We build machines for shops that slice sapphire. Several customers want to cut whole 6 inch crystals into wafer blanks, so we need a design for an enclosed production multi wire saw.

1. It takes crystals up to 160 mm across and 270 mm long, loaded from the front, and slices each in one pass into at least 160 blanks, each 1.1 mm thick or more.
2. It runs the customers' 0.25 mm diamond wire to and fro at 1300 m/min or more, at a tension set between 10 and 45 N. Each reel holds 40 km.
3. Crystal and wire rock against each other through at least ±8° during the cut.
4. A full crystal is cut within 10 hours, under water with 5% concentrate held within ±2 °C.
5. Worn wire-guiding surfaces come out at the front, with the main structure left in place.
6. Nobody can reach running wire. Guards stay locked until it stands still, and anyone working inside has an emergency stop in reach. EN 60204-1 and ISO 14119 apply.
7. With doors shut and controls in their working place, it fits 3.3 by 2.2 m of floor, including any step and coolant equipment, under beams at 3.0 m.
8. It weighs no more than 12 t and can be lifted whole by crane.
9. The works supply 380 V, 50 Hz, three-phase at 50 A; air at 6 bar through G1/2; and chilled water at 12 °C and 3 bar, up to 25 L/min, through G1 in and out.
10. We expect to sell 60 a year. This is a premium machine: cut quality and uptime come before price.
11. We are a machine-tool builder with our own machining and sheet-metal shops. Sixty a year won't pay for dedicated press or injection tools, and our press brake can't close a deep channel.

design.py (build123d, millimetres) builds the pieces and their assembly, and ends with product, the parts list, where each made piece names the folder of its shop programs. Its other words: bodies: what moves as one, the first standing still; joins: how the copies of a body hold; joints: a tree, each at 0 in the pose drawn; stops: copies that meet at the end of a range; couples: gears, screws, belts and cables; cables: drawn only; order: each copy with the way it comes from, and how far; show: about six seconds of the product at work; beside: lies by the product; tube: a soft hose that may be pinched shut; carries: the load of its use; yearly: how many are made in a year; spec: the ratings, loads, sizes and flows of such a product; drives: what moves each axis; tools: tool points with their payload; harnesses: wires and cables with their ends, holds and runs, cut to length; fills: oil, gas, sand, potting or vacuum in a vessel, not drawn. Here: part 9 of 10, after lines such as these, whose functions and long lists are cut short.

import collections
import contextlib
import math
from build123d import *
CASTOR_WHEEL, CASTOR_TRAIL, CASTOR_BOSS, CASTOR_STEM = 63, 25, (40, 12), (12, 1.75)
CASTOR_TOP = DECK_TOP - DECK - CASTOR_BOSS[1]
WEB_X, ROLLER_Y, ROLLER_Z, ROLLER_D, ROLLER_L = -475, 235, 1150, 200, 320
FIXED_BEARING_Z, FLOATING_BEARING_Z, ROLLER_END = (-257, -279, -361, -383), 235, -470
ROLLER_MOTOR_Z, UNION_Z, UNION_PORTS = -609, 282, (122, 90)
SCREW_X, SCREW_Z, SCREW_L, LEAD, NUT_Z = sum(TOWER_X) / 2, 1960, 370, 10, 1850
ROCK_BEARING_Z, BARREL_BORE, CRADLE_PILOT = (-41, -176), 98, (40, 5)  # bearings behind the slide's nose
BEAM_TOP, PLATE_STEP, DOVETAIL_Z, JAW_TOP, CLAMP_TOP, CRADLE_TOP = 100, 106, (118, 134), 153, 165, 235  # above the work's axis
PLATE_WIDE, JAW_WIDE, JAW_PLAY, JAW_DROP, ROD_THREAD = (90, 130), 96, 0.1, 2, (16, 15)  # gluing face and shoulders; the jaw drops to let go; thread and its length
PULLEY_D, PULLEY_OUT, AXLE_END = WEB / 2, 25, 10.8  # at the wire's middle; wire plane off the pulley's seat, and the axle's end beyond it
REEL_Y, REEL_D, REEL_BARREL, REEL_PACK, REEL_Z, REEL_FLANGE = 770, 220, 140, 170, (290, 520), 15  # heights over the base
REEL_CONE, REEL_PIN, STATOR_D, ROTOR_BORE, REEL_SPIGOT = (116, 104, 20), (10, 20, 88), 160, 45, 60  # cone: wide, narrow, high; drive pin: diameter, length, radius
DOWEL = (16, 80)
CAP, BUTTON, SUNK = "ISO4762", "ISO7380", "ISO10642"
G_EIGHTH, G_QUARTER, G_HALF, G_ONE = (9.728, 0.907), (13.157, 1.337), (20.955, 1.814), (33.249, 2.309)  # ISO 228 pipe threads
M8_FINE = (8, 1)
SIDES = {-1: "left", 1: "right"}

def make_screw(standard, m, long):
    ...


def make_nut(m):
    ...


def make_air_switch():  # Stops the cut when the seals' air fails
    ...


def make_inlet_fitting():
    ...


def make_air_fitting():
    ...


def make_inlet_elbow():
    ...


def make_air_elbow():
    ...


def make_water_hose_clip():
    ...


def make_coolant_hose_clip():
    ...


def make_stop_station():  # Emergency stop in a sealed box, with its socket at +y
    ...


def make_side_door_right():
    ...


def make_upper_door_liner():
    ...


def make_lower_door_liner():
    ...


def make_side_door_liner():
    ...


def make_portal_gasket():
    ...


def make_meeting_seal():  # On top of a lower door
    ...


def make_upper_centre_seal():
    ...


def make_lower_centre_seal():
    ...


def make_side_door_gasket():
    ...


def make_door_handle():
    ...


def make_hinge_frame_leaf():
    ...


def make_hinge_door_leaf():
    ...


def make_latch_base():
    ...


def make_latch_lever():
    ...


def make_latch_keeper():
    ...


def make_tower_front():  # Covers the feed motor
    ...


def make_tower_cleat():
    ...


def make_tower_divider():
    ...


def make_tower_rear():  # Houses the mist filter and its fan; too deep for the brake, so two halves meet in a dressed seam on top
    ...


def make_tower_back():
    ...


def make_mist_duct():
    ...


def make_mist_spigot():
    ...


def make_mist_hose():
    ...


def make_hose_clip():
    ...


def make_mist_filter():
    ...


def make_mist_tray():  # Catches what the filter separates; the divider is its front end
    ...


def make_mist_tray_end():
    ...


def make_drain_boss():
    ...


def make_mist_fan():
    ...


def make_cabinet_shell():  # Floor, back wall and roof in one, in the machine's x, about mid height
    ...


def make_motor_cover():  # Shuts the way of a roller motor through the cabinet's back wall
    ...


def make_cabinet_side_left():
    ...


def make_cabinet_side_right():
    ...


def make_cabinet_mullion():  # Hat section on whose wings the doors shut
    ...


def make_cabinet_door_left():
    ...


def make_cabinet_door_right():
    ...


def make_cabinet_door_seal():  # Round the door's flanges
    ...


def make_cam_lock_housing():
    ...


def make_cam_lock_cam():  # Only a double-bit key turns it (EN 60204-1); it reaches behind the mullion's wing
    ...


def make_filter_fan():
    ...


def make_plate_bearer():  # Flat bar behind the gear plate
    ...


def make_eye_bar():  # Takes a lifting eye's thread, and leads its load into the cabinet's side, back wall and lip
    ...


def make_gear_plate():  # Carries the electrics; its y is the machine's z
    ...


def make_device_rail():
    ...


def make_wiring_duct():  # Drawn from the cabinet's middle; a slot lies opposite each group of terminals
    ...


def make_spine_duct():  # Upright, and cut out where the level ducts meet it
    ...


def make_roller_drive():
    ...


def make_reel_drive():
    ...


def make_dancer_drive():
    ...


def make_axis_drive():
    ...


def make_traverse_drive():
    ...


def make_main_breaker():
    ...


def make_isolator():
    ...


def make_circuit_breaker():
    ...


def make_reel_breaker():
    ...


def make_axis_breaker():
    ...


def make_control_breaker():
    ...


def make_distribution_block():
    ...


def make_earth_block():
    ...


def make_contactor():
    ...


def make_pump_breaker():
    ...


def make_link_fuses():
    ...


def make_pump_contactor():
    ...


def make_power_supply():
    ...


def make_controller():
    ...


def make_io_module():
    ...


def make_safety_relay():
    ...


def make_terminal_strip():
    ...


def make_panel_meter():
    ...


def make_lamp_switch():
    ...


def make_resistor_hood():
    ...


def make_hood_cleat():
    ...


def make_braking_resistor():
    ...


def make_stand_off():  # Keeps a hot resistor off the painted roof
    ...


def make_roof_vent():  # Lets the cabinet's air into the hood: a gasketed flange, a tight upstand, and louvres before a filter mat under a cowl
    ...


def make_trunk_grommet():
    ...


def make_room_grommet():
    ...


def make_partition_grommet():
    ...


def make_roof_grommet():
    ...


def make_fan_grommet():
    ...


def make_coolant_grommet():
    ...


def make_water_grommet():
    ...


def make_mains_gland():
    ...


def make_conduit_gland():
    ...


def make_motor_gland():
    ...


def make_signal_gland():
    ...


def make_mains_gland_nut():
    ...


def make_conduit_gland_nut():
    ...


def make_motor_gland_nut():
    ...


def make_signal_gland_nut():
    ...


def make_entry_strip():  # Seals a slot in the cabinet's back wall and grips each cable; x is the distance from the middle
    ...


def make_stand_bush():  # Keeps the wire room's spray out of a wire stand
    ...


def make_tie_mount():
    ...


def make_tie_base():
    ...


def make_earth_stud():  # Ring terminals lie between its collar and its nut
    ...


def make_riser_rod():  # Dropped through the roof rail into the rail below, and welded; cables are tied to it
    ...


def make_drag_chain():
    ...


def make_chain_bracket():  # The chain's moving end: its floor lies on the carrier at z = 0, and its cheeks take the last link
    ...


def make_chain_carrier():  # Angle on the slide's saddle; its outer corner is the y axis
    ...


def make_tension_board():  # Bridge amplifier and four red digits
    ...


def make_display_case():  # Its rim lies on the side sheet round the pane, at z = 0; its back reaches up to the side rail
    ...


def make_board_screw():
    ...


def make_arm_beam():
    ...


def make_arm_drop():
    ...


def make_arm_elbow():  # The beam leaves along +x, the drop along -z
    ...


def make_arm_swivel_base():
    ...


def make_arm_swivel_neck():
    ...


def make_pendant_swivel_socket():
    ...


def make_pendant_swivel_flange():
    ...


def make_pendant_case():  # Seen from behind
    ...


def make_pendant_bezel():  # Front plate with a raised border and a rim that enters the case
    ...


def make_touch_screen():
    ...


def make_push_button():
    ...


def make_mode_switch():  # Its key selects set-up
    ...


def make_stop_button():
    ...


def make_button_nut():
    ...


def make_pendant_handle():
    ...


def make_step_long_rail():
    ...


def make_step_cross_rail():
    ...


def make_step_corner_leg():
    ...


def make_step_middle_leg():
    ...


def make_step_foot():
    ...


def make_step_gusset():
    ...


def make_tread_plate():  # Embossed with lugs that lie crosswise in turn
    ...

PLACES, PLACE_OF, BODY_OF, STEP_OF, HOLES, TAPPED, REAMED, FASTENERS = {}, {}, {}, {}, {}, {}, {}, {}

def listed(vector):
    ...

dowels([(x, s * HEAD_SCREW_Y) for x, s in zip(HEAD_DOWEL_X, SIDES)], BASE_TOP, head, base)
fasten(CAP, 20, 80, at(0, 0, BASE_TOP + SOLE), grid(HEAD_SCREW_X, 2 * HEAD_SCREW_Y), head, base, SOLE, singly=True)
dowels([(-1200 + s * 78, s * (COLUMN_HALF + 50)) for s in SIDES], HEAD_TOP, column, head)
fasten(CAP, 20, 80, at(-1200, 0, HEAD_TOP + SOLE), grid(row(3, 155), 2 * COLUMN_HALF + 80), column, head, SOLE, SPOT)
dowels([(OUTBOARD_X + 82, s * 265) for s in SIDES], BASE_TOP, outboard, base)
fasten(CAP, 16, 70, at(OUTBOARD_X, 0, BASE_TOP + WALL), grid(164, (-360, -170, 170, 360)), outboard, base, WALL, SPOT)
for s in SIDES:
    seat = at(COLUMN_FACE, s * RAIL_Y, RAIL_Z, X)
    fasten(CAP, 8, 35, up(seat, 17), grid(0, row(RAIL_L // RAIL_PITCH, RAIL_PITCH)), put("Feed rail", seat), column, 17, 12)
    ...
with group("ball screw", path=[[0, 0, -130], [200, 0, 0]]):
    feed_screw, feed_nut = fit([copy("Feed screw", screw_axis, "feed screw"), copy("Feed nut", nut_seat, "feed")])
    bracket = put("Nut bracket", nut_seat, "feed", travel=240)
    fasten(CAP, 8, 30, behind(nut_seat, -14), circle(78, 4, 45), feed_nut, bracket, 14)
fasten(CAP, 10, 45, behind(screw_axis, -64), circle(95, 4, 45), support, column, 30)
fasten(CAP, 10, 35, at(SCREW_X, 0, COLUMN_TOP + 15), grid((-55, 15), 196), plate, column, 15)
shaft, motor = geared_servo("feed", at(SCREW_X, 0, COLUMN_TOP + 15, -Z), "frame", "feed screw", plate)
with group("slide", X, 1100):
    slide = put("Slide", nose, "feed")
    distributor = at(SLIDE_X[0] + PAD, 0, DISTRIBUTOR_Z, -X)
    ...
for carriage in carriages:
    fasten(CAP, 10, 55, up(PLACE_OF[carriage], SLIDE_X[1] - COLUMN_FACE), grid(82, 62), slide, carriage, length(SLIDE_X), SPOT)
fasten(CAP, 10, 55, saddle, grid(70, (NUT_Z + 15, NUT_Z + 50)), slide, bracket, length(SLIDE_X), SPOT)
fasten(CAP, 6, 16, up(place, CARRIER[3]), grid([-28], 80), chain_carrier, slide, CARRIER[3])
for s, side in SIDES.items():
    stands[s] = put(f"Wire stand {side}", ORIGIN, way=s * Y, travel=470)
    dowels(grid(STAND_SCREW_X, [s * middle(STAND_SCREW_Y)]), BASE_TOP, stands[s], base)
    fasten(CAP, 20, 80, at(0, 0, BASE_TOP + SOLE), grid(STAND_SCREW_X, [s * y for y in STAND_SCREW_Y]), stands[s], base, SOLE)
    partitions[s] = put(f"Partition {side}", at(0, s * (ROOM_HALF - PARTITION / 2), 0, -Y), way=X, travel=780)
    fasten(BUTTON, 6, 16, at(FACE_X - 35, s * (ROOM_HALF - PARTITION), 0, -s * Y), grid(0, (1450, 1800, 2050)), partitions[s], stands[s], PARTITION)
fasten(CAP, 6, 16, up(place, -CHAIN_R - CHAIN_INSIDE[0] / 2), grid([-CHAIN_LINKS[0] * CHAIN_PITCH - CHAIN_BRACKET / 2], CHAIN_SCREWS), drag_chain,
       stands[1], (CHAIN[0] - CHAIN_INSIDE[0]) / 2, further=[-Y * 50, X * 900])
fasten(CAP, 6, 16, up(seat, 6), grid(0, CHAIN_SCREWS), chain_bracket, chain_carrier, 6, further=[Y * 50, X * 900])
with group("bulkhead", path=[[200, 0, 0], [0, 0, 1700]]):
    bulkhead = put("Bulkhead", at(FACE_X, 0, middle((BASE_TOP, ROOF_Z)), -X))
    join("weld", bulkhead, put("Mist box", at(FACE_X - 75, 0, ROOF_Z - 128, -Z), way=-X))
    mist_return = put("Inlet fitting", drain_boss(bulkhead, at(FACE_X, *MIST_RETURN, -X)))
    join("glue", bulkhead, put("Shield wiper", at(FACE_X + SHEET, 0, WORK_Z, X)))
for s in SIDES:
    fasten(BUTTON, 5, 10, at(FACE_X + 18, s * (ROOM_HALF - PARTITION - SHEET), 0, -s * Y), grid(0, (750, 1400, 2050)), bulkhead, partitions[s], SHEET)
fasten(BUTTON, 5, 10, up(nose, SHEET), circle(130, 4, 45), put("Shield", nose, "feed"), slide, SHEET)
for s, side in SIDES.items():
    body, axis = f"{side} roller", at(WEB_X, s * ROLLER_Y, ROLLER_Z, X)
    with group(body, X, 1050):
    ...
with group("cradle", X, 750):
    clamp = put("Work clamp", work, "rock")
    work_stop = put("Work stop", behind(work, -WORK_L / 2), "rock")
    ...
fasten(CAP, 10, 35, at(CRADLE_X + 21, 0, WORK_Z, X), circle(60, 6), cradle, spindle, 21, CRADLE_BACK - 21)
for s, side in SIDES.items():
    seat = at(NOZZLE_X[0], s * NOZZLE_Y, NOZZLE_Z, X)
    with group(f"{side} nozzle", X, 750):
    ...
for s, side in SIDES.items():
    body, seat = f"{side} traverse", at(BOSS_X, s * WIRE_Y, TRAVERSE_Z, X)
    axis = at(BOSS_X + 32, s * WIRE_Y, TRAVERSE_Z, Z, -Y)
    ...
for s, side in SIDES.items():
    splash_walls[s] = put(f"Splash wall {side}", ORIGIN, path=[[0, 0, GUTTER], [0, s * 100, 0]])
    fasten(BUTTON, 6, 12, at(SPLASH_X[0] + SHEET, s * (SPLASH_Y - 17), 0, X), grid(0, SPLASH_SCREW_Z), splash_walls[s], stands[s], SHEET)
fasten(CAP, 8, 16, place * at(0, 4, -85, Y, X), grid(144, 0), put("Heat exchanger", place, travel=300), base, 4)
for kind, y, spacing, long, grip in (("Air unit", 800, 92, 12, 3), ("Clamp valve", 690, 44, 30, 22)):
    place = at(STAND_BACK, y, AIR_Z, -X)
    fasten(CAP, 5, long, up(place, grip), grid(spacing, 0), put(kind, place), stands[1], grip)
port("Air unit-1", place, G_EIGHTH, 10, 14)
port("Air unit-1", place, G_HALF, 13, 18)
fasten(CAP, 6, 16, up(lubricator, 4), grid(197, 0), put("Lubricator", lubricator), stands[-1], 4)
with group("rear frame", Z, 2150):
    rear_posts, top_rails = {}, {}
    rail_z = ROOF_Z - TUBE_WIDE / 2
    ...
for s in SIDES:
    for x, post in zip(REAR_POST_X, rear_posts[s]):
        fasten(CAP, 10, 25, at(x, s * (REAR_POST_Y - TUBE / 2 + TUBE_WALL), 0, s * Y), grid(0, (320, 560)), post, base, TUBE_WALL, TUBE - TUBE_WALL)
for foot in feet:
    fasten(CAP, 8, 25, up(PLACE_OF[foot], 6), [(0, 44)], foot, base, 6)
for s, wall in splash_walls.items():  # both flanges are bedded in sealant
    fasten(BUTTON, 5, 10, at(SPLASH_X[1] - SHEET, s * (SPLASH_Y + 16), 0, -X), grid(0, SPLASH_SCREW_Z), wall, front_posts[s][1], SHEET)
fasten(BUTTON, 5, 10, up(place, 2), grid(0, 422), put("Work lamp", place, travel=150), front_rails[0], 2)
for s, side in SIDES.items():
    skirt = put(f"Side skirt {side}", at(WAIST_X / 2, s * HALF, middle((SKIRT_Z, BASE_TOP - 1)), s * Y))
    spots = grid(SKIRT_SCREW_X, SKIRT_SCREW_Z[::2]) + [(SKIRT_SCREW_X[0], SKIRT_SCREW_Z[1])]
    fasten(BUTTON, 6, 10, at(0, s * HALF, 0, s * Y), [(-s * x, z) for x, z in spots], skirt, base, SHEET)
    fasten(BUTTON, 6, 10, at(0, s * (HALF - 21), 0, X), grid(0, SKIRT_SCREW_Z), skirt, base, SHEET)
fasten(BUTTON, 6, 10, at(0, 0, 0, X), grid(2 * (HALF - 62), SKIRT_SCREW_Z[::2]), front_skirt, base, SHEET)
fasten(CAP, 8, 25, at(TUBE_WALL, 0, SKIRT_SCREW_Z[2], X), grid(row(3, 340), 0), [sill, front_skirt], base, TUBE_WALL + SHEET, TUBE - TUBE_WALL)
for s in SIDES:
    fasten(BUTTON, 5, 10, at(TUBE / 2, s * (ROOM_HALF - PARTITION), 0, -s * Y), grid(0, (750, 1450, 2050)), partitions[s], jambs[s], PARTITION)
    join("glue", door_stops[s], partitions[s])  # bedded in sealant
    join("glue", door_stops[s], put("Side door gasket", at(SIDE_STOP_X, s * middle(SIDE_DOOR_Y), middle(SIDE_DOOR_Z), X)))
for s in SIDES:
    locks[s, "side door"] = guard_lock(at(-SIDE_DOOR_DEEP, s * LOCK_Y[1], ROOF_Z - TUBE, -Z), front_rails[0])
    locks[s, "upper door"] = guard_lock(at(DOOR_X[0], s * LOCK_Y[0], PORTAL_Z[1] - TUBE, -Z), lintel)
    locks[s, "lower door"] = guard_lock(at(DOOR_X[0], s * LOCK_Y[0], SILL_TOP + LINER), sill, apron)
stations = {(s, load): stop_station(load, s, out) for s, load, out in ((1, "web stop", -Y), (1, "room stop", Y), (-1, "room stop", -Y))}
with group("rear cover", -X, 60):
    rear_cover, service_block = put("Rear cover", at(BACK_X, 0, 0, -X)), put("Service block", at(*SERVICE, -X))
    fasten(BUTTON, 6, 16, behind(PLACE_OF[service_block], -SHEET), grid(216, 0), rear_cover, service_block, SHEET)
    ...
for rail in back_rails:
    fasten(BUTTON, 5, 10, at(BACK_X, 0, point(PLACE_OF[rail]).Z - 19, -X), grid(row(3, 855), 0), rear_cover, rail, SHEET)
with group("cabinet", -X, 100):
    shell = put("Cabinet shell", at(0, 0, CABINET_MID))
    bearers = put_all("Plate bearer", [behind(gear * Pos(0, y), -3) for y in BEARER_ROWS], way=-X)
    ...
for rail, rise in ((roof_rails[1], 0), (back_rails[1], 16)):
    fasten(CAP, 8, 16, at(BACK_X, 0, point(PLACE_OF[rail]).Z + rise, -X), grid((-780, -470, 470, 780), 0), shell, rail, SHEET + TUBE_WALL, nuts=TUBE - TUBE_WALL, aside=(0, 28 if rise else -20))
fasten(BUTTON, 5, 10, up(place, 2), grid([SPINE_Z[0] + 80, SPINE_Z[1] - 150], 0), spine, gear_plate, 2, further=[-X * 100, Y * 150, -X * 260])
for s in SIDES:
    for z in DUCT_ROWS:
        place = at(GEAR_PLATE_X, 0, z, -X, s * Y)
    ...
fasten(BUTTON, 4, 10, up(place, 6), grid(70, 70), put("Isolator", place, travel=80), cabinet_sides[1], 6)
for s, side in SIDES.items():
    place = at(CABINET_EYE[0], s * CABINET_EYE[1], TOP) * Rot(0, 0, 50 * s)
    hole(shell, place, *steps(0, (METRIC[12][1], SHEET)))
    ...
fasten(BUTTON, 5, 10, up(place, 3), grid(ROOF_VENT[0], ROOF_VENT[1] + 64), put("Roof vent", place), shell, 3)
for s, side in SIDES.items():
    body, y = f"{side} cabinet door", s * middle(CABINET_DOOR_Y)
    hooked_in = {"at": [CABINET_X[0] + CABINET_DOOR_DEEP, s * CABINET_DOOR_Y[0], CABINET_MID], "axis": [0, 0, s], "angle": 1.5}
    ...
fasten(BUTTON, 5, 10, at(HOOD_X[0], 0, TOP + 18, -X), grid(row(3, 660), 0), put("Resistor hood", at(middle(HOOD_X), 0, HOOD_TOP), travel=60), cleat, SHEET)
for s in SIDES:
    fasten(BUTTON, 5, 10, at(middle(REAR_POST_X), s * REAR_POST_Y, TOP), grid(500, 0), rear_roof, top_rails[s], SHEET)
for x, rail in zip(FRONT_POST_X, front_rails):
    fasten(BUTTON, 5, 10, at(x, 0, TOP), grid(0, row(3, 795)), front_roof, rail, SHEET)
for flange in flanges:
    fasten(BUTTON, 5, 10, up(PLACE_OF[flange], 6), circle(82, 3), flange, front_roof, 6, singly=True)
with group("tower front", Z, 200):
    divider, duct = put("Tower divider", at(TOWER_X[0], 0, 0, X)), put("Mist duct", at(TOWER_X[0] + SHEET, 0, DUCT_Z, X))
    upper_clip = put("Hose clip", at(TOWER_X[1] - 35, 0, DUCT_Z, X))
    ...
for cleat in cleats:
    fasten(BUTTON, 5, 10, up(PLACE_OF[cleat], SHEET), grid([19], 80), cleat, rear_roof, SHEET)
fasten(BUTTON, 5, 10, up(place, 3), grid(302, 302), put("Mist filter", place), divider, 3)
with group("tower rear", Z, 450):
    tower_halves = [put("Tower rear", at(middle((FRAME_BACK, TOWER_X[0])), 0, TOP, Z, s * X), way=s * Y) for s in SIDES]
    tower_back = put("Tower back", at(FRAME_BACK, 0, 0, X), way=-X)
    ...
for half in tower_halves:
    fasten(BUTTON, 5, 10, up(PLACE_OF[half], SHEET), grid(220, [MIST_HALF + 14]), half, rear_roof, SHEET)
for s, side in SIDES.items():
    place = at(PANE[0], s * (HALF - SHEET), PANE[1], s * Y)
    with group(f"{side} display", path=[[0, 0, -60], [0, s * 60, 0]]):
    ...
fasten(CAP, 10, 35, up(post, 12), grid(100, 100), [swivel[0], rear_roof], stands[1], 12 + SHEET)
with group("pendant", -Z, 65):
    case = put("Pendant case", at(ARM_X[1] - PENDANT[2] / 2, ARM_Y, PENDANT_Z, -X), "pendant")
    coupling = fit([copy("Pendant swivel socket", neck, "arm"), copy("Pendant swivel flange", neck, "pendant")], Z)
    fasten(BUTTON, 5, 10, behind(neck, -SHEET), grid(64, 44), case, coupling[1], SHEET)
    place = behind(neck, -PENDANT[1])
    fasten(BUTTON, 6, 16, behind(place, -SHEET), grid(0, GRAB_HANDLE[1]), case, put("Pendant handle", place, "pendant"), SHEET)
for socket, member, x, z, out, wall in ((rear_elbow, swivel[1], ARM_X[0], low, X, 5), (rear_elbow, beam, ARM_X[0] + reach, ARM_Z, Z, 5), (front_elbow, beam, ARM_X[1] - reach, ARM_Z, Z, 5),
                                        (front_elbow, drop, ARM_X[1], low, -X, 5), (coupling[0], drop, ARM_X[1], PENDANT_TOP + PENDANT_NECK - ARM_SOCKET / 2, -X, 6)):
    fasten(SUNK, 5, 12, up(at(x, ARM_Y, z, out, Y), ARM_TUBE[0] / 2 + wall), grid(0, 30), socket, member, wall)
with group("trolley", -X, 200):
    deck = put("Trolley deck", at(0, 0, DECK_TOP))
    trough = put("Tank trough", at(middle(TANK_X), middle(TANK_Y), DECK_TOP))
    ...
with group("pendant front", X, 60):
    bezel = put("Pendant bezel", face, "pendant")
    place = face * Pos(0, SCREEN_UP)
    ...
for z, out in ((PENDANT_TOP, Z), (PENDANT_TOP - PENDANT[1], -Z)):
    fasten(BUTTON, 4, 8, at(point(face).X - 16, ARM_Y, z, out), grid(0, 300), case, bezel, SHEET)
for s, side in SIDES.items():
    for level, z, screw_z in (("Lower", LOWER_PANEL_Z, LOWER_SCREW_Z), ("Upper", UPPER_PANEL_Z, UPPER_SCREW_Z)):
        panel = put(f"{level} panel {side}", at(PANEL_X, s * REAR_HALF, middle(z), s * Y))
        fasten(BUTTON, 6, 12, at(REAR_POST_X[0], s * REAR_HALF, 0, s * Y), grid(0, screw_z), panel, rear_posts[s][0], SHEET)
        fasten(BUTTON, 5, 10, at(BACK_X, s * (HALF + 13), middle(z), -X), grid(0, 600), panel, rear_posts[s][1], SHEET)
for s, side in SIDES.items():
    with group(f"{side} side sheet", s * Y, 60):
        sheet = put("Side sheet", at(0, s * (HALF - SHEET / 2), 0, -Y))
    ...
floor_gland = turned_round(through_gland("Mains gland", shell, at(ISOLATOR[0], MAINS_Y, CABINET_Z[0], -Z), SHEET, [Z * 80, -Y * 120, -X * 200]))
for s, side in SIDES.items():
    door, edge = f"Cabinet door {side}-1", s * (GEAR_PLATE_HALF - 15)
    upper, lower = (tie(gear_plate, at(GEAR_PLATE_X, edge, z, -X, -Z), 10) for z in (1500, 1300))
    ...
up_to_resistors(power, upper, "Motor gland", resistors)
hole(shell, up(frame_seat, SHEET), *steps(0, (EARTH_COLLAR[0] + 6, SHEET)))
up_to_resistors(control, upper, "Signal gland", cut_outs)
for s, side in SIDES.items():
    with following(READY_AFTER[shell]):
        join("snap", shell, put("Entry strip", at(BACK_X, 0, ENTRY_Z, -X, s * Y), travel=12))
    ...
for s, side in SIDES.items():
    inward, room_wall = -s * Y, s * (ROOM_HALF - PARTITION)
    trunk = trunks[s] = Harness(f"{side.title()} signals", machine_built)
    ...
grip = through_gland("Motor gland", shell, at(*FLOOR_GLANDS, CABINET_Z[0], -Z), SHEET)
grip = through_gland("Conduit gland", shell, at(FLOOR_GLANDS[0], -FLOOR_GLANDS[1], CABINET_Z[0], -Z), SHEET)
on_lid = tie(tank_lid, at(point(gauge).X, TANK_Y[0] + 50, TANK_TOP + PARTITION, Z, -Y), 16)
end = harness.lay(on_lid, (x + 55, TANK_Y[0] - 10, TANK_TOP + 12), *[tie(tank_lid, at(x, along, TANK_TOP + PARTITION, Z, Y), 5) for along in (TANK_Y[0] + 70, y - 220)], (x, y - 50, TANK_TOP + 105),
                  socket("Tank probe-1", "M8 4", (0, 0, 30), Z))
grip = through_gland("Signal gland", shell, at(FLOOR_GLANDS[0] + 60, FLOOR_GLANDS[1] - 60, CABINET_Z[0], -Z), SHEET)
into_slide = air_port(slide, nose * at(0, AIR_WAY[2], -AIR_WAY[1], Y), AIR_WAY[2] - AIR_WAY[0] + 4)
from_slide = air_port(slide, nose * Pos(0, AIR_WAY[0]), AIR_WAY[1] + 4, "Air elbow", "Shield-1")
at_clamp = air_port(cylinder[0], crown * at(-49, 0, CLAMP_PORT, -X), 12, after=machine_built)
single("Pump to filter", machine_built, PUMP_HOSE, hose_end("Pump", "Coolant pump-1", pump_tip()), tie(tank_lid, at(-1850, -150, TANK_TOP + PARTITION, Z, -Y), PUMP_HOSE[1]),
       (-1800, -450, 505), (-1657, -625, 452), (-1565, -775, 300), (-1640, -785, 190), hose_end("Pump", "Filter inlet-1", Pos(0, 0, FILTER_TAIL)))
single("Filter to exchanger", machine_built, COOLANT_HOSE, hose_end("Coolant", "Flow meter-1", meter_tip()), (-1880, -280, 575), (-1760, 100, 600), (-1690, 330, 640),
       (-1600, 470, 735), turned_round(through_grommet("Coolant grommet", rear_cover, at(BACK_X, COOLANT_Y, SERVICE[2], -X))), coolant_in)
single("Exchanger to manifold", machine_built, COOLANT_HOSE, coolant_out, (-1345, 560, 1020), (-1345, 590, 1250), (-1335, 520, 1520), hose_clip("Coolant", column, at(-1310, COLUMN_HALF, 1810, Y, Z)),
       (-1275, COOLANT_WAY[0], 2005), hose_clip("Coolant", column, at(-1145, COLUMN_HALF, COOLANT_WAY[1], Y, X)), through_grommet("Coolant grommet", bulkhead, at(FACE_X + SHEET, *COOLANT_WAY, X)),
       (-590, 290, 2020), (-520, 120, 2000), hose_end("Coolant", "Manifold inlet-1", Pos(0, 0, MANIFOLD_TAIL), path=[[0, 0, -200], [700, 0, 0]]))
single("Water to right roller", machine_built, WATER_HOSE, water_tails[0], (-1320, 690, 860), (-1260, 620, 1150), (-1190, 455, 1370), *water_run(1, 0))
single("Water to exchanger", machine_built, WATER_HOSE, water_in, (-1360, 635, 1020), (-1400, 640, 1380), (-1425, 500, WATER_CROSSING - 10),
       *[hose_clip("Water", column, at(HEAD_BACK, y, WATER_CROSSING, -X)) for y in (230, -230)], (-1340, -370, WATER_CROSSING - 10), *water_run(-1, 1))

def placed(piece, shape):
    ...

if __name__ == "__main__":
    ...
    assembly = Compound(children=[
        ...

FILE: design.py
        *placed("Side door right", make_side_door_right()),  # Side door right
        *placed("Upper door liner", make_upper_door_liner()),  # Upper door liner
        *placed("Lower door liner", make_lower_door_liner()),  # Lower door liner
        *placed("Side door liner", make_side_door_liner()),  # Side door liner
        *placed("Portal gasket", make_portal_gasket()),  # Portal gasket
        *placed("Meeting seal", make_meeting_seal()),  # Meeting seal
        *placed("Upper centre seal", make_upper_centre_seal()),  # Upper centre seal
        *placed("Lower centre seal", make_lower_centre_seal()),  # Lower centre seal
        *placed("Side door gasket", make_side_door_gasket()),  # Side door gasket
        *placed("Door handle", make_door_handle()),  # Door handle
        *placed("Hinge frame leaf", make_hinge_frame_leaf()),  # Hinge frame leaf
        *placed("Hinge door leaf", make_hinge_door_leaf()),  # Hinge door leaf
        *placed("Latch base", make_latch_base()),  # Latch base
        *placed("Latch lever", make_latch_lever()),  # Latch lever
        *placed("Latch keeper", make_latch_keeper()),  # Latch keeper
        *placed("Tower front", make_tower_front()),  # Tower front
        *placed("Tower cleat", make_tower_cleat()),  # Tower cleat
        *placed("Tower divider", make_tower_divider()),  # Tower divider
        *placed("Tower rear", make_tower_rear()),  # Tower rear
        *placed("Tower back", make_tower_back()),  # Tower back
        *placed("Mist duct", make_mist_duct()),  # Mist duct
        *placed("Mist spigot", make_mist_spigot()),  # Mist spigot
        *placed("Mist hose", make_mist_hose()),  # Mist hose
        *placed("Hose clip", make_hose_clip()),  # Hose clip
        *placed("Mist filter", make_mist_filter()),  # Mist filter
        *placed("Mist tray", make_mist_tray()),  # Mist tray
        *placed("Mist tray end", make_mist_tray_end()),  # Mist tray end
        *placed("Drain boss", make_drain_boss()),  # Drain boss
        *placed("Mist fan", make_mist_fan()),  # Mist fan
        *placed("Cabinet shell", make_cabinet_shell()),  # Cabinet shell
        *placed("Motor cover", make_motor_cover()),  # Motor cover
        *placed("Cabinet side left", make_cabinet_side_left()),  # Cabinet side left
        *placed("Cabinet side right", make_cabinet_side_right()),  # Cabinet side right
        *placed("Cabinet mullion", make_cabinet_mullion()),  # Cabinet mullion
        *placed("Cabinet door left", make_cabinet_door_left()),  # Cabinet door left
        *placed("Cabinet door right", make_cabinet_door_right()),  # Cabinet door right
        *placed("Cabinet door seal", make_cabinet_door_seal()),  # Cabinet door seal
        *placed("Cam lock housing", make_cam_lock_housing()),  # Cam lock housing
        *placed("Cam lock cam", make_cam_lock_cam()),  # Cam lock cam
        *placed("Filter fan", make_filter_fan()),  # Filter fan
        *placed("Plate bearer", make_plate_bearer()),  # Plate bearer
        *placed("Eye bar", make_eye_bar()),  # Eye bar
        *placed("Gear plate", make_gear_plate()),  # Gear plate
        *placed("Device rail", make_device_rail()),  # Device rail
        *placed("Wiring duct", make_wiring_duct()),  # Wiring duct
        *placed("Roller drive", make_roller_drive()),  # Roller drive
        *placed("Reel drive", make_reel_drive()),  # Reel drive
        *placed("Dancer drive", make_dancer_drive()),  # Dancer drive
        *placed("Axis drive", make_axis_drive()),  # Axis drive
        *placed("Traverse drive", make_traverse_drive()),  # Traverse drive
        *placed("Main breaker", make_main_breaker()),  # Main breaker
        *placed("Isolator", make_isolator()),  # Isolator
        *placed("Circuit breaker", make_circuit_breaker()),  # Circuit breaker
        *placed("Contactor", make_contactor()),  # Contactor
        *placed("Pump breaker", make_pump_breaker()),  # Pump breaker
        *placed("Link fuses", make_link_fuses()),  # Link fuses
        *placed("Pump contactor", make_pump_contactor()),  # Pump contactor
        *placed("Power supply", make_power_supply()),  # Power supply
        *placed("Controller", make_controller()),  # Controller
        *placed("IO module", make_io_module()),  # IO module
        *placed("Safety relay", make_safety_relay()),  # Safety relay
        *placed("Terminal strip", make_terminal_strip()),  # Terminal strip
        *placed("Panel meter", make_panel_meter()),  # Panel meter
        *placed("Lamp switch", make_lamp_switch()),  # Lamp switch
        *placed("Resistor hood", make_resistor_hood()),  # Resistor hood
        *placed("Hood cleat", make_hood_cleat()),  # Hood cleat
        *placed("Braking resistor", make_braking_resistor()),  # Braking resistor
        *placed("Stand-off", make_stand_off()),  # Stand-off
        *placed("Roof vent", make_roof_vent()),  # Roof vent
        *placed("Air switch", make_air_switch()),  # Air switch
        *placed("Inlet fitting", make_inlet_fitting()),  # Inlet fitting
        *placed("Inlet elbow", make_inlet_elbow()),  # Inlet elbow
        *placed("Air fitting", make_air_fitting()),  # Air fitting
        *placed("Air elbow", make_air_elbow()),  # Air elbow
        *placed("Water hose clip", make_water_hose_clip()),  # Water hose clip
        *placed("Coolant hose clip", make_coolant_hose_clip()),  # Coolant hose clip
        *placed("Spine duct", make_spine_duct()),  # Spine duct
        *placed("Reel breaker", make_reel_breaker()),  # Reel breaker
        *placed("Axis breaker", make_axis_breaker()),  # Axis breaker
        *placed("Control breaker", make_control_breaker()),  # Control breaker
        *placed("Distribution block", make_distribution_block()),  # Distribution block
        *placed("Earth block", make_earth_block()),  # Earth block
        *placed("Trunk grommet", make_trunk_grommet()),  # Trunk grommet
        *placed("Room grommet", make_room_grommet()),  # Room grommet
        *placed("Partition grommet", make_partition_grommet()),  # Partition grommet
        *placed("Roof grommet", make_roof_grommet()),  # Roof grommet
        *placed("Fan grommet", make_fan_grommet()),  # Fan grommet
        *placed("Coolant grommet", make_coolant_grommet()),  # Coolant grommet
        *placed("Water grommet", make_water_grommet()),  # Water grommet
        *placed("Mains gland", make_mains_gland()),  # Mains gland
        *placed("Conduit gland", make_conduit_gland()),  # Conduit gland
        *placed("Motor gland", make_motor_gland()),  # Motor gland
        *placed("Signal gland", make_signal_gland()),  # Signal gland
        *placed("Mains gland nut", make_mains_gland_nut()),  # Mains gland nut
        *placed("Conduit gland nut", make_conduit_gland_nut()),  # Conduit gland nut
        *placed("Motor gland nut", make_motor_gland_nut()),  # Motor gland nut
        *placed("Signal gland nut", make_signal_gland_nut()),  # Signal gland nut
        *placed("Entry strip", make_entry_strip()),  # Entry strip
        *placed("Stand bush", make_stand_bush()),  # Stand bush
        *placed("Tie mount", make_tie_mount()),  # Tie mount
        *placed("Tie base", make_tie_base()),  # Tie base
        *placed("Earth stud", make_earth_stud()),  # Earth stud
        *placed("Riser rod", make_riser_rod()),  # Riser rod
        *placed("Drag chain", make_drag_chain()),  # Drag chain
        *placed("Chain bracket", make_chain_bracket()),  # Chain bracket
        *placed("Chain carrier", make_chain_carrier()),  # Chain carrier
        *placed("Tension board", make_tension_board()),  # Tension board
        *placed("Display case", make_display_case()),  # Display case
        *placed("Board screw", make_board_screw()),  # Board screw
        *placed("Arm beam", make_arm_beam()),  # Arm beam
        *placed("Arm drop", make_arm_drop()),  # Arm drop
        *placed("Arm elbow", make_arm_elbow()),  # Arm elbow
        *placed("Arm swivel base", make_arm_swivel_base()),  # Arm swivel base
        *placed("Arm swivel neck", make_arm_swivel_neck()),  # Arm swivel neck
        *placed("Pendant swivel socket", make_pendant_swivel_socket()),  # Pendant swivel socket
        *placed("Pendant swivel flange", make_pendant_swivel_flange()),  # Pendant swivel flange
        *placed("Pendant case", make_pendant_case()),  # Pendant case
        *placed("Pendant bezel", make_pendant_bezel()),  # Pendant bezel
        *placed("Touch screen", make_touch_screen()),  # Touch screen
        *placed("Push button", make_push_button()),  # Push button
        *placed("Inch button", make_push_button()),  # Inch button
        *placed("Mode switch", make_mode_switch()),  # Mode switch
        *placed("Stop button", make_stop_button()),  # Stop button
        *placed("Stop station", make_stop_station()),  # Stop station
        *placed("Button nut", make_button_nut()),  # Button nut
        *placed("Pendant handle", make_pendant_handle()),  # Pendant handle
        *placed("Step long rail", make_step_long_rail()),  # Step long rail
        *placed("Step cross rail", make_step_cross_rail()),  # Step cross rail
        *placed("Step corner leg", make_step_corner_leg()),  # Step corner leg
        *placed("Step middle leg", make_step_middle_leg()),  # Step middle leg
        *placed("Step foot", make_step_foot()),  # Step foot
        *placed("Step gusset", make_step_gusset()),  # Step gusset
        *placed("Tread plate", make_tread_plate()),  # Tread plate
        *placed("Button screw M4x8", make_screw(BUTTON, 4, 8)),  # Button screw M4x8
        *placed("Button screw M4x10", make_screw(BUTTON, 4, 10)),  # Button screw M4x10
        *placed("Button screw M4x16", make_screw(BUTTON, 4, 16)),  # Button screw M4x16
        *placed("Button screw M5x10", make_screw(BUTTON, 5, 10)),  # Button screw M5x10
        *placed("Button screw M6x10", make_screw(BUTTON, 6, 10)),  # Button screw M6x10
        *placed("Button screw M6x12", make_screw(BUTTON, 6, 12)),  # Button screw M6x12
        *placed("Button screw M6x16", make_screw(BUTTON, 6, 16)),  # Button screw M6x16
        *placed("Cap screw M5x12", make_screw(CAP, 5, 12)),  # Cap screw M5x12
        *placed("Cap screw M5x16", make_screw(CAP, 5, 16)),  # Cap screw M5x16
        *placed("Cap screw M5x30", make_screw(CAP, 5, 30)),  # Cap screw M5x30
        *placed("Cap screw M5x50", make_screw(CAP, 5, 50)),  # Cap screw M5x50
        *placed("Cap screw M6x16", make_screw(CAP, 6, 16)),  # Cap screw M6x16
        *placed("Cap screw M6x20", make_screw(CAP, 6, 20)),  # Cap screw M6x20
        *placed("Cap screw M6x25", make_screw(CAP, 6, 25)),  # Cap screw M6x25
        *placed("Cap screw M8x16", make_screw(CAP, 8, 16)),  # Cap screw M8x16
        *placed("Cap screw M8x25", make_screw(CAP, 8, 25)),  # Cap screw M8x25
        *placed("Cap screw M8x30", make_screw(CAP, 8, 30)),  # Cap screw M8x30
        *placed("Cap screw M8x35", make_screw(CAP, 8, 35)),  # Cap screw M8x35
        *placed("Cap screw M8x50", make_screw(CAP, 8, 50)),  # Cap screw M8x50
        *placed("Cap screw M8x90", make_screw(CAP, 8, 90)),  # Cap screw M8x90
        *placed("Cap screw M10x25", make_screw(CAP, 10, 25)),  # Cap screw M10x25
        *placed("Cap screw M10x35", make_screw(CAP, 10, 35)),  # Cap screw M10x35
        *placed("Cap screw M10x45", make_screw(CAP, 10, 45)),  # Cap screw M10x45
        *placed("Cap screw M10x55", make_screw(CAP, 10, 55)),  # Cap screw M10x55
        *placed("Cap screw M10x90", make_screw(CAP, 10, 90)),  # Cap screw M10x90
        *placed("Cap screw M12x40", make_screw(CAP, 12, 40)),  # Cap screw M12x40
        *placed("Cap screw M16x50", make_screw(CAP, 16, 50)),  # Cap screw M16x50
        *placed("Cap screw M16x60", make_screw(CAP, 16, 60)),  # Cap screw M16x60
        *placed("Cap screw M16x70", make_screw(CAP, 16, 70)),  # Cap screw M16x70
        *placed("Cap screw M16x260", make_screw(CAP, 16, 260)),  # Cap screw M16x260
        *placed("Cap screw M20x80", make_screw(CAP, 20, 80)),  # Cap screw M20x80
        *placed("Nut M8", make_nut(8)),  # Nut M8
        *placed("Sunk screw M5x12", make_screw(SUNK, 5, 12)),  # Sunk screw M5x12
        *placed("Sunk screw M6x20", make_screw(SUNK, 6, 20)),  # Sunk screw M6x20
    ])

# ---------------------------------------------------------------- product
IRON, MILD, PANEL, STEEL_C45, ALLOY = "cast iron GJL-300", "mild steel S235", "steel DC01", "steel C45", "alloy steel 42CrMo4"
STAINLESS, ALUMINIUM, URETHANE, CAST_URETHANE = "stainless steel 304", "aluminium 6061-T6", "rubber PU", "cast polyurethane"
PAINT, CAST_PAINT, DARK, STEP_PAINT, ARM_PAINT, JOINT_PAINT = "#d0d1d3 paint", "#aeb4b8 paint", "#26282a paint", "#77797d paint", "#c4c6c9 paint", "#adbbbd paint"
BRIGHT, SATIN, POLISHED, GROUND, NICKEL, BLACKENED, ANODISED, AMBER = "stainless steel", "stainless steel", "chrome", "ground steel", "nickel", "blackened steel", "aluminium", "#c8871e plastic"
ROLLER_MOTOR = "AC servo motor 180 flange, 7.5 kW, 1500 rpm"
DANCER_MOTOR = "AC servo motor 130 flange, 3 kW, 1500 rpm"
AXIS_MOTOR = "AC servo motor 80 flange, 0.75 kW, 3000 rpm, brake"
TRAVERSE_MOTOR = "AC servo motor 60 flange, 0.4 kW, 3000 rpm"
REEL_MOTOR = "frameless servo motor 160 x 125, 400 V, 4.4 kW, 20 N m, 3500 rpm"
REEL_ENCODER = "magnetic ring encoder 82 x 44 with read head, 5 V"
GEARBOX = "planetary gearbox 90 with clamp hub, ratio 20, 130 N m"
FEED_RAIL = "profile rail and carriage 35, flanged, 720 long, 49.5 kN"
FEED_SCREW = "heavy ball screw and nut 40 x 10, ground, thread 370, 58 kN"
SCREW_SUPPORT = "fixed screw support FK30, flange 117, pilot 75"
TRAVERSE_UNIT = "ball screw actuator 86 wide with cover and lip seals, greased for life, lead 10, stroke 210"
JAW_COUPLING = "jaw coupling 42, 95 x 126, bores 55 and 42, 450 N m"
ROTARY_UNION = "rotary union for water, two passages, G1/2 rotor, 3500 rpm"
CLAMP_CYLINDER = "spring clamp cylinder 80 x 5, pulling, released by air, 2 kN"
HINGE, LATCH, CAM_LOCK = "butt hinge 44 x 50, die-cast, 180 degrees", "lever latch with friction spring", "snap-in cam lock for a double-bit key, with friction spring"
CASTOR, FLOW_GAUGE = "stem castor 63 with brake, M12, 150 kg", "flow meter with sight glass and low flow contact, G1 and hose tail 25"
ARM_SWIVEL, PENDANT_SWIVEL = "support arm top joint with friction brake and stops", "support arm coupling with friction brake and stops"
WIRE_TENSION, COOLANT_BAR, WATER_BAR = 50, 1.5, 3  # the highest tension, in newtons; the pump's head; the cooling water's pressure


def made(material, finish, **more):
    return {"material": material, "finish": finish, **more}


def bought(name, material, finish, grams, *threads):
    return {"bought": name, "material": material, "finish": finish, "grams": grams, "threads": list(threads)}


def rubber(name, grams):
    return {**bought(name, "rubber EPDM", "black rubber", grams), "flexible": True}


def male(d, pitch, start, end, x=0):
    return {"male": True, "d": d, "pitch": pitch, "from": [x, 0, start], "to": [x, 0, end]}


def female(*thread):
    return {**male(*thread), "male": False}

def completed(pieces):
    """A made piece gets the folder of its name, and a bought one the tapped holes that screws go into."""
    for name, entry in pieces.items():
        if "bought" not in entry:
            entry["folder"] = name.lower().replace(" ", "_")
        elif name in TAPPED:
            entry["threads"] += TAPPED[name]
    return pieces


def flow(medium, bar, inlet, outlet):
    return {"of": medium, "bar": bar, "in": listed(inlet), "out": listed(outlet)}


def cutting(metres, feed, rock, traverse, dancer):
    """A moment of the cut, after so many metres of wire."""
    turned_by = lambda d: round(metres * 360000 / (math.pi * d))
    move = {"feed": feed, "rock": rock}
    for s, side in SIDES.items():
        move |= {f"{side} roller": turned_by(ROLLER_D), f"{side} reel": turned_by(REEL_PACK), f"{side} traverse": s * traverse, f"{side} dancer": s * dancer}
        move |= {f"{side} {name} pulley": sense * turned_by(PULLEY_D) for name, sense in (("traverse", 1), ("sensor", 1), ("dancer", -1), ("offset", s), ("lead", 1))}
    return move


product = {
    "name": "Enclosed rocking multi wire saw, 6 inch",
    "yearly": 60,
    "pieces": completed({
        "Base": made(IRON, DARK),
        "Head": made(IRON, CAST_PAINT),
        "Column": made(IRON, CAST_PAINT),
        "Outboard stand": made(IRON, CAST_PAINT),
        "Wire stand left": made(IRON, CAST_PAINT),
        "Wire stand right": made(IRON, CAST_PAINT),
        "Levelling mount": bought("machine mount 165, stud M24, 2500 kg", "steel", "zinc steel", 4600, male(24, 3, 48, 110)),
        "Roller core": made(ALLOY, NICKEL, threads=[male(80, 2, -405, FIXED_BEARING_Z[3] - 4)]),
        "Roller key": bought("parallel key DIN 6885 A 16 x 10 x 44", "steel C45", "steel", 50),
        "Roller journal": made(ALLOY, NICKEL, threads=[male(70, 2, FLOATING_BEARING_Z + 28, UNION_Z), female(*G_HALF, UNION_Z - 20, UNION_Z)]),
        "Journal O-ring": bought("O-ring 115 x 3 NBR", "rubber NBR", "black rubber", 3),
        "Roller sleeve": made(STEEL_C45, NICKEL),
        "Roller coating": made(CAST_URETHANE, AMBER),
        "Sleeve ring": made(STAINLESS, BRIGHT),
        "Cartridge": made(IRON, NICKEL),
        "Cartridge cover": made(STEEL_C45, BLACKENED),
        "Inner spacer": made(STEEL_C45, GROUND),
        "Outer spacer": made(STEEL_C45, GROUND),
        "Pedestal": made(IRON, CAST_PAINT),
        "Pedestal cover": made(STAINLESS, BRIGHT),
        "Cover O-ring": bought("O-ring 120 x 3 NBR", "rubber NBR", "black rubber", 3),
        "Cover seal": bought("shaft seal 32 x 47 x 7 FKM", "rubber FKM", "black rubber", 14),
        "Slinger": bought("V-ring seal VA 32 NBR", "rubber NBR", "black rubber", 3),
        "Fixed bearing inner": bought("angular contact bearing 7016, 80 x 125 x 22, 15 deg, P4, matched, greased for life", "bearing steel", GROUND, 473),
        "Fixed bearing outer": bought("angular contact bearing 7016, 80 x 125 x 22, 15 deg, P4, matched, greased for life", "bearing steel", GROUND, 387),
        "Floating bearing inner": bought("cylindrical roller bearing NU214, 70 x 125 x 24, 137 kN", "bearing steel", GROUND, 667),
        "Floating bearing outer": bought("cylindrical roller bearing NU214, 70 x 125 x 24, 137 kN", "bearing steel", GROUND, 483),
        "Rocking bearing inner": bought("angular contact bearing 7212, 60 x 110 x 22, 40 deg", "bearing steel", GROUND, 457),
        "Rocking bearing outer": bought("angular contact bearing 7212, 60 x 110 x 22, 40 deg", "bearing steel", GROUND, 374),
        "Reel bearing inner": bought("angular contact bearing 7210, 50 x 90 x 20, 40 deg, matched, light preload", "bearing steel", GROUND, 258),
        "Reel bearing outer": bought("angular contact bearing 7210, 50 x 90 x 20, 40 deg, matched, light preload", "bearing steel", GROUND, 212),
        "Tail bearing inner": bought("cylindrical roller bearing NU208, 40 x 80 x 18, 62 kN", "bearing steel", GROUND, 230),
        "Tail bearing outer": bought("cylindrical roller bearing NU208, 40 x 80 x 18, 62 kN", "bearing steel", GROUND, 160),
        "Pulley bearing inner": {"bought": "BEARING 6002"},
        "Pulley bearing outer": {"bought": "BEARING 6002"},
        "Lock nut M80": bought("precision lock nut M80 x 2, 105 x 18, radial screws", "steel", BLACKENED, 483, female(80, 2, 0, 18)),
        "Lock nut M70": bought("precision lock nut M70 x 2, 92 x 18, radial screws", "steel", BLACKENED, 372, female(70, 2, 0, 18)),
        "Lock nut M60": bought("precision lock nut M60 x 2, 80 x 16, radial screws", "steel", BLACKENED, 260, female(60, 2, 0, 16)),
        "Lock nut M50": bought("precision lock nut M50 x 1.5, 70 x 14, radial screws", "steel", BLACKENED, 195, female(50, 1.5, 0, 14)),
        "Lock nut M30": bought("precision lock nut M30 x 1.5, 45 x 12, radial screws", "steel", BLACKENED, 78, female(30, 1.5, 0, 12)),
        "Cartridge seal": bought("shaft seal 90 x 110 x 12 FKM", "rubber FKM", "black rubber", 70),
        "Pedestal seal": bought("shaft seal 85 x 110 x 12 NBR", "rubber NBR", "black rubber", 80),
        "Rocking seal": bought("shaft seal 80 x 110 x 10 NBR", "rubber NBR", "black rubber", 80),
        "Roller hub": bought(JAW_COUPLING, "steel", BLACKENED, 1900),
        "Motor hub": bought(JAW_COUPLING, "steel", BLACKENED, 2300),
        "Coupling spider": bought(JAW_COUPLING, "rubber PU", "red plastic", 80),
        "Roller motor case": bought(ROLLER_MOTOR, "aluminium and steel", "black paint", 26100),
        "Roller motor shaft": bought(ROLLER_MOTOR, "steel C45", "steel", 3900),
        "Union rotor": bought(ROTARY_UNION, STAINLESS, BRIGHT, 250, male(*G_HALF, -15, 0)),
        "Union body": bought(ROTARY_UNION, "brass", "brass", 1100),
        "Dowel": {"bought": "ISO2338 {}x{}".format(*DOWEL)},
        "Drive pin": {"bought": "ISO2338 {}x{}".format(*REEL_PIN)},
        "Grease nipple": bought("cone-head lubricating fitting M8x1, straight", "zinc steel", "zinc steel", 4.4, male(*M8_FINE, -5.5, 0)),
        "Cartridge probe": bought("temperature probe Pt100, 6 x 95, M8x1, with socket", STAINLESS, BRIGHT, 45, male(*M8_FINE, -8, 0)),
        "Pedestal probe": bought("temperature probe Pt100, 6 x 32, M8x1, with socket", STAINLESS, BRIGHT, 30, male(*M8_FINE, -8, 0)),
        "Union stay": bought("shoulder screw 10 x 30, M8, ISO 7379, A2", STAINLESS, BRIGHT, 33, male(8, 1.25, -13, 0)),
        "Lubricator": bought("central oiler with timer and 2 litre reservoir, 24 V 20 W, 15 bar", "aluminium and clear abs", "grey plastic", 2500),
        "Distributor": bought("oil distributor with five metering valves, 0.1 ml a stroke", "brass", "brass", 480),
        "Lid O-ring": bought("O-ring 270 x 3 NBR", "rubber NBR", "black rubber", 8),
        "Hose tail": bought("hose barb fitting G1, hose 13 mm, straight, brass", "brass", "brass", 150, male(*G_ONE, -14, 0)),
        "Water switch": bought("flow switch for water, G1/4, 24 V, M12 plug", STAINLESS, BRIGHT, 150, male(*G_QUARTER, -9, 0)),
        "Water hose clamp": bought("worm drive hose clamp 20 x 20 with collar", STAINLESS, BRIGHT, 24),
        "Coolant hose clamp": bought("worm drive hose clamp 30 x 20 with collar", STAINLESS, BRIGHT, 30),
        "Pump hose clamp": bought("worm drive hose clamp 48 x 20 with collar", STAINLESS, BRIGHT, 42),
        "Feed rail": bought(FEED_RAIL, "bearing steel", GROUND, 4540),
        "Feed carriage": bought(FEED_RAIL, "bearing steel", GROUND, 1560),
        "Stop block": made(MILD, BLACKENED),
        "Limit sensor": bought("inductive block sensor 36 x 14 x 50, 24 V", "PBT", "yellow plastic", 45),
        "Feed screw": bought(FEED_SCREW, "bearing steel", "bright steel", 4200, male(40, LEAD, 0, SCREW_L), male(30, 1.5, -80, -60)),
        "Feed nut": bought(FEED_SCREW, "bearing steel", "grey steel", 1338, female(40, LEAD, -14, 69)),
        "Nut bracket": made(STEEL_C45, BLACKENED),
        "Screw support housing": bought(SCREW_SUPPORT, "steel C45", BLACKENED, 1470),
        "Screw support inner": bought(SCREW_SUPPORT, "bearing steel", GROUND, 253),
        "Feed coupling": bought("bellows coupling 60 N m, 66 x 83, clamp hubs 25 and 22", "aluminium and steel", "aluminium", 450),
        "Feed motor plate": made(MILD, BLACKENED),
        "Gearbox housing": bought(GEARBOX, "steel and aluminium", "grey paint", 3608),
        "Gearbox shaft": bought(GEARBOX, ALLOY, "steel", 290),
        "Gearbox hub": bought(GEARBOX, "steel", "steel", 230),
        "Axis motor case": bought(AXIS_MOTOR, "aluminium and steel", "black paint", 2506),
        "Axis motor shaft": bought(AXIS_MOTOR, "steel C45", "steel", 374),
        "Slide": made(IRON, CAST_PAINT),
        "Rocking spindle": made(ALLOY, NICKEL, threads=[male(60, 2, ROCK_BEARING_Z[1] - 24, ROCK_BEARING_Z[1] - 4)]),
        "Rocking spacer": made(STEEL_C45, GROUND),
        "Rocking gear plate": made(MILD, BLACKENED),
        "Cradle": made("ductile iron GJS-600", CAST_PAINT),
        "Work clamp": made("stainless steel 420", GROUND),
        "Clamp jaw": made("stainless steel 420", GROUND),
        "Work stop": made(STAINLESS, BRIGHT),
        "Work plate": made("stainless steel 420", GROUND),
        "Beam": made("phenolic laminate", "#3c3a36 plastic"),
        "Ingot": bought("sapphire ingot 160 x 300", "sapphire", "#b8c4d6 plastic", 24000),
        "Clamp cylinder case": bought(CLAMP_CYLINDER, "aluminium", "aluminium", 1500),
        "Clamp cylinder rod": bought(CLAMP_CYLINDER, STAINLESS, "chrome", 700, male(ROD_THREAD[0], 2, JAW_TOP - CRADLE_TOP - ROD_THREAD[1], JAW_TOP - CRADLE_TOP)),
        "Shield": made(STAINLESS, BRIGHT),
        "Shield wiper": made(URETHANE, "black rubber"),
        "Reel foot": made(STEEL_C45, BLACKENED),
        "Reel housing": made(STEEL_C45, CAST_PAINT),
        "Reel bearing cap": made(STEEL_C45, BLACKENED),
        "Reel shaft": made(ALLOY, GROUND, threads=[male(50, 1.5, 177, 192)]),
        "Reel stator": bought(REEL_MOTOR, "steel and copper", "copper", 9500),
        "Reel rotor": bought(REEL_MOTOR, "steel and magnets", "grey steel", 4300),
        "Encoder ring": bought(REEL_ENCODER, "steel and ferrite", "grey steel", 240),
        "Encoder head": bought(REEL_ENCODER, "aluminium", "black paint", 30),
        "Turntable": made(STEEL_C45, NICKEL),
        "Reel": made(ALLOY, "zinc steel"),
        "Reel cone": made(STEEL_C45, NICKEL),
        "Wire pack": bought("diamond wire 0.25, 27 km, wound", "steel", "grey steel", 7000),
        "Pulley hub": made(ALUMINIUM, ANODISED),
        "Pulley tread": made(CAST_URETHANE, AMBER),
        "Pulley axle": made(STAINLESS, BRIGHT),
        "Offset axle": made(STAINLESS, BRIGHT),
        "Pulley spacer": made(STAINLESS, BRIGHT),
        "Pulley cap": made(STAINLESS, BRIGHT),
        "Traverse base": bought(TRAVERSE_UNIT, "steel", BLACKENED, 6300),
        "Traverse screw": bought(TRAVERSE_UNIT, "bearing steel", "bright steel", 500, male(15, LEAD, -169, 169)),
        "Traverse carriage": bought(TRAVERSE_UNIT, "steel", GROUND, 1500, female(15, LEAD, -55, 55)),
        "Traverse coupling": bought("bellows coupling 4.5 N m, 32 x 34, clamp hubs 10 and 14", "aluminium and steel", "aluminium", 50),
        "Traverse motor case": bought(TRAVERSE_MOTOR, "aluminium and steel", "black paint", 1131),
        "Traverse motor shaft": bought(TRAVERSE_MOTOR, "steel C45", "steel", 169),
        "Traverse plate": made(STAINLESS, BRIGHT),
        "Tension plate": made(ALUMINIUM, ANODISED),
        "Dancer motor case": bought(DANCER_MOTOR, "aluminium and steel", "black paint", 12000),
        "Dancer motor shaft": bought(DANCER_MOTOR, "steel C45", "steel", 1300),
        "Dancer arm": made("aluminium 7075-T6", ANODISED),
        "Dancer buffer": bought("rubber buffer 20 x 40, stud M6", "rubber NR", "black rubber", 22, male(6, 1, -10, 0)),
        "Force sensor": bought("radial force sensor 200 N, flange 64, bridge 350 ohm, 2 mV/V, 5 V", STAINLESS, BRIGHT, 450),
        "Offset post": made(ALUMINIUM, ANODISED),
        "Lead post left": made(ALUMINIUM, ANODISED),
        "Lead post right": made(ALUMINIUM, ANODISED),
        "Partition left": made(STAINLESS, BRIGHT),
        "Partition right": made(STAINLESS, BRIGHT),
        "Splash wall left": made(STAINLESS, BRIGHT),
        "Splash wall right": made(STAINLESS, BRIGHT),
        "Bulkhead": made(STAINLESS, BRIGHT),
        "Mist box": made(STAINLESS, BRIGHT),
        "Catch tray": made(STAINLESS, BRIGHT),
        "Nozzle bar": made(STAINLESS, BRIGHT),
        "Nozzle cap": made(STAINLESS, BRIGHT),
        "Nozzle plug": bought("screw plug G1/2 with sealing ring, A2", STAINLESS, BRIGHT, 45, male(*G_HALF, -14, 0)),
        "Nozzle foot": made(STAINLESS, BRIGHT),
        "Down pipe": made(STAINLESS, BRIGHT),
        "Manifold header": made(STAINLESS, POLISHED),
        "Manifold inlet": made(STAINLESS, POLISHED),
        "Manifold reducer": made(STAINLESS, POLISHED),
        "Manifold elbow": bought("weld elbow 57 x 2, R 45, with long legs", STAINLESS, POLISHED, 480),
        "Roof flange": made(STAINLESS, POLISHED),
        "Pipe O-ring": bought("O-ring 34 x 3 NBR", "rubber NBR", "black rubber", 1),
        "Drain pipe": made(STAINLESS, BRIGHT),
        "Trolley deck": made(STAINLESS, BRIGHT),
        "Castor boss": made(STAINLESS, BRIGHT),
        "Castor fork": bought(CASTOR, "steel", "zinc steel", 380, male(*CASTOR_STEM, CASTOR_TOP, CASTOR_TOP + 11)),
        "Castor wheel": bought(CASTOR, "polyurethane", "#5a4448 plastic", 140),
        "Tank trough": made(STAINLESS, BRIGHT),
        "Tank end": made(STAINLESS, BRIGHT),
        "Tank weir": made(STAINLESS, BRIGHT),
        "Strainer basket": bought("slotted strainer basket 160 x 196 x 80", STAINLESS, BRIGHT, 680),
        "Tank probe": bought("level switch with temperature output, 6 x 250, M8x1, 24 V, with socket", STAINLESS, BRIGHT, 70, male(*M8_FINE, -8, 0)),
        "Tank lid": made(STAINLESS, BRIGHT),
        "Coolant pump": bought("immersion pump with hose tail 40, 200 L/min, 350 deep, 400 V 750 W", "cast iron", "grey paint", 17000),
        "Filter shell": made(STAINLESS, SATIN),
        "Rating plate": bought("self-adhesive rating plate 70 x 40", "aluminium", "grey steel", 6),
        "Filter rim": made(STAINLESS, SATIN),
        "Filter lid": made(STAINLESS, SATIN),
        "Filter element": bought("pleated filter element 130 x 240, 50 micron, G1", "PP", "white plastic", 500, male(*G_ONE, 0, 8)),
        "Filter drain": made(STAINLESS, SATIN),
        "Filter inlet": made(STAINLESS, SATIN),
        "Drain valve": bought("ball valve DN20, socket weld end and hose tail", STAINLESS, BRIGHT, 600),
        "Flow meter": bought(FLOW_GAUGE, STAINLESS, SATIN, 1500, male(*G_ONE, -10, 0)),
        "Flow meter glass": bought(FLOW_GAUGE, "glass", "#227a76 plastic", 60),
        "Pressure switch": bought("pressure transmitter 0 to 6 bar, G1/2, 24 V", STAINLESS, BRIGHT, 300, male(*G_HALF, -10, 0)),
        "Heat exchanger": bought("brazed plate heat exchanger 12 kW, 110 x 310 x 90, with foot and hose tails 13 and 25", STAINLESS, BRIGHT, 6200),
        "Air unit": bought("air filter and regulator G1/2 with bracket, gauge, branch block and push-in fittings", "aluminium", "grey paint", 850),
        "Clamp valve": bought("air valve 3/2 with push-in fittings 6, spring return, coil 24 V 3 W", "aluminium", "aluminium", 220),
        "Air switch": bought("pressure switch 1 to 10 bar, G1/8, 24 V, M12 plug", "brass", NICKEL, 70, male(*G_EIGHTH, -8, 0)),
        "Inlet fitting": bought("push-in fitting G1/2 for hose 12", "brass", NICKEL, 50, male(*G_HALF, -9, 0)),
        "Inlet elbow": bought("push-in elbow G1/2 for hose 12", "brass", NICKEL, 70, male(*G_HALF, -9, 0)),
        "Air fitting": bought("push-in fitting M6 for hose 6", "brass", NICKEL, 9, male(6, 1, -5, 0)),
        "Air elbow": bought("push-in swivel elbow M6 for hose 6", "brass", NICKEL, 12, male(6, 1, -5, 0)),
        "Water hose clip": bought("rubber-lined pipe clip 20 with stud M6", STAINLESS, BRIGHT, 45, male(6, 1, -8, 0)),
        "Coolant hose clip": bought("rubber-lined pipe clip 30 with stud M6", STAINLESS, BRIGHT, 75, male(6, 1, -8, 0)),
        "Purge fitting": bought("throttle fitting M10 for hose 6", "brass", "nickel", 20, male(10, 1.5, -8, 0)),
        "Service block": made(ALUMINIUM, ANODISED, threads=TAPPED["Service block"]),
        "Rear post": made(MILD, PAINT),
        "Rear side rail": made(MILD, PAINT),
        "Rear cross rail": made(MILD, PAINT),
        "Roof cross rail": made(MILD, PAINT),
        "Eye boss": made(MILD, PAINT),
        "Eye bolt M20": bought("eye bolt DIN580 M20, 1200 kg, steel C15E, zinc-plated", "steel", "zinc steel", 419, male(20, 2.5, -30, 0)),
        "Eye bolt M12": bought("eye bolt DIN580 M12, 340 kg, steel C15E, zinc-plated", "steel", "zinc steel", 163, male(12, 1.75, -20.5, 0)),
        "Front post": made(MILD, PAINT),
        "Post foot": made(MILD, PAINT),
        "Front side rail": made(MILD, PAINT),
        "Front cross rail": made(MILD, PAINT),
        "Jamb": made(MILD, PAINT),
        "Lintel": made(MILD, PAINT),
        "Sill": made(MILD, PAINT),
        "Portal cap": made(PANEL, PAINT),
        "Sill apron": made(STAINLESS, BRIGHT),
        "Side door stop left": made(PANEL, PAINT),
        "Side door stop right": made(PANEL, PAINT),
        "Guard lock": bought("guard locking safety switch 110 x 36 x 30, locked by spring, 1500 N, ball catch 80 N, solenoid 24 V 6 W, two outputs, IP69", "PBT", "yellow plastic", 260),
        "Lock tongue": bought("angled tongue for guard locking switch", STAINLESS, BRIGHT, 23),
        "Lock tab": made(MILD, PAINT),
        "Work lamp": bought("sealed LED bar lamp 230 V 12 W, 400 long", "PC", "white plastic", 450),
        "Upper panel left": made(PANEL, PAINT),
        "Upper panel right": made(PANEL, PAINT),
        "Lower panel left": made(PANEL, PAINT),
        "Lower panel right": made(PANEL, PAINT),
        "Side sheet": made(PANEL, PAINT),
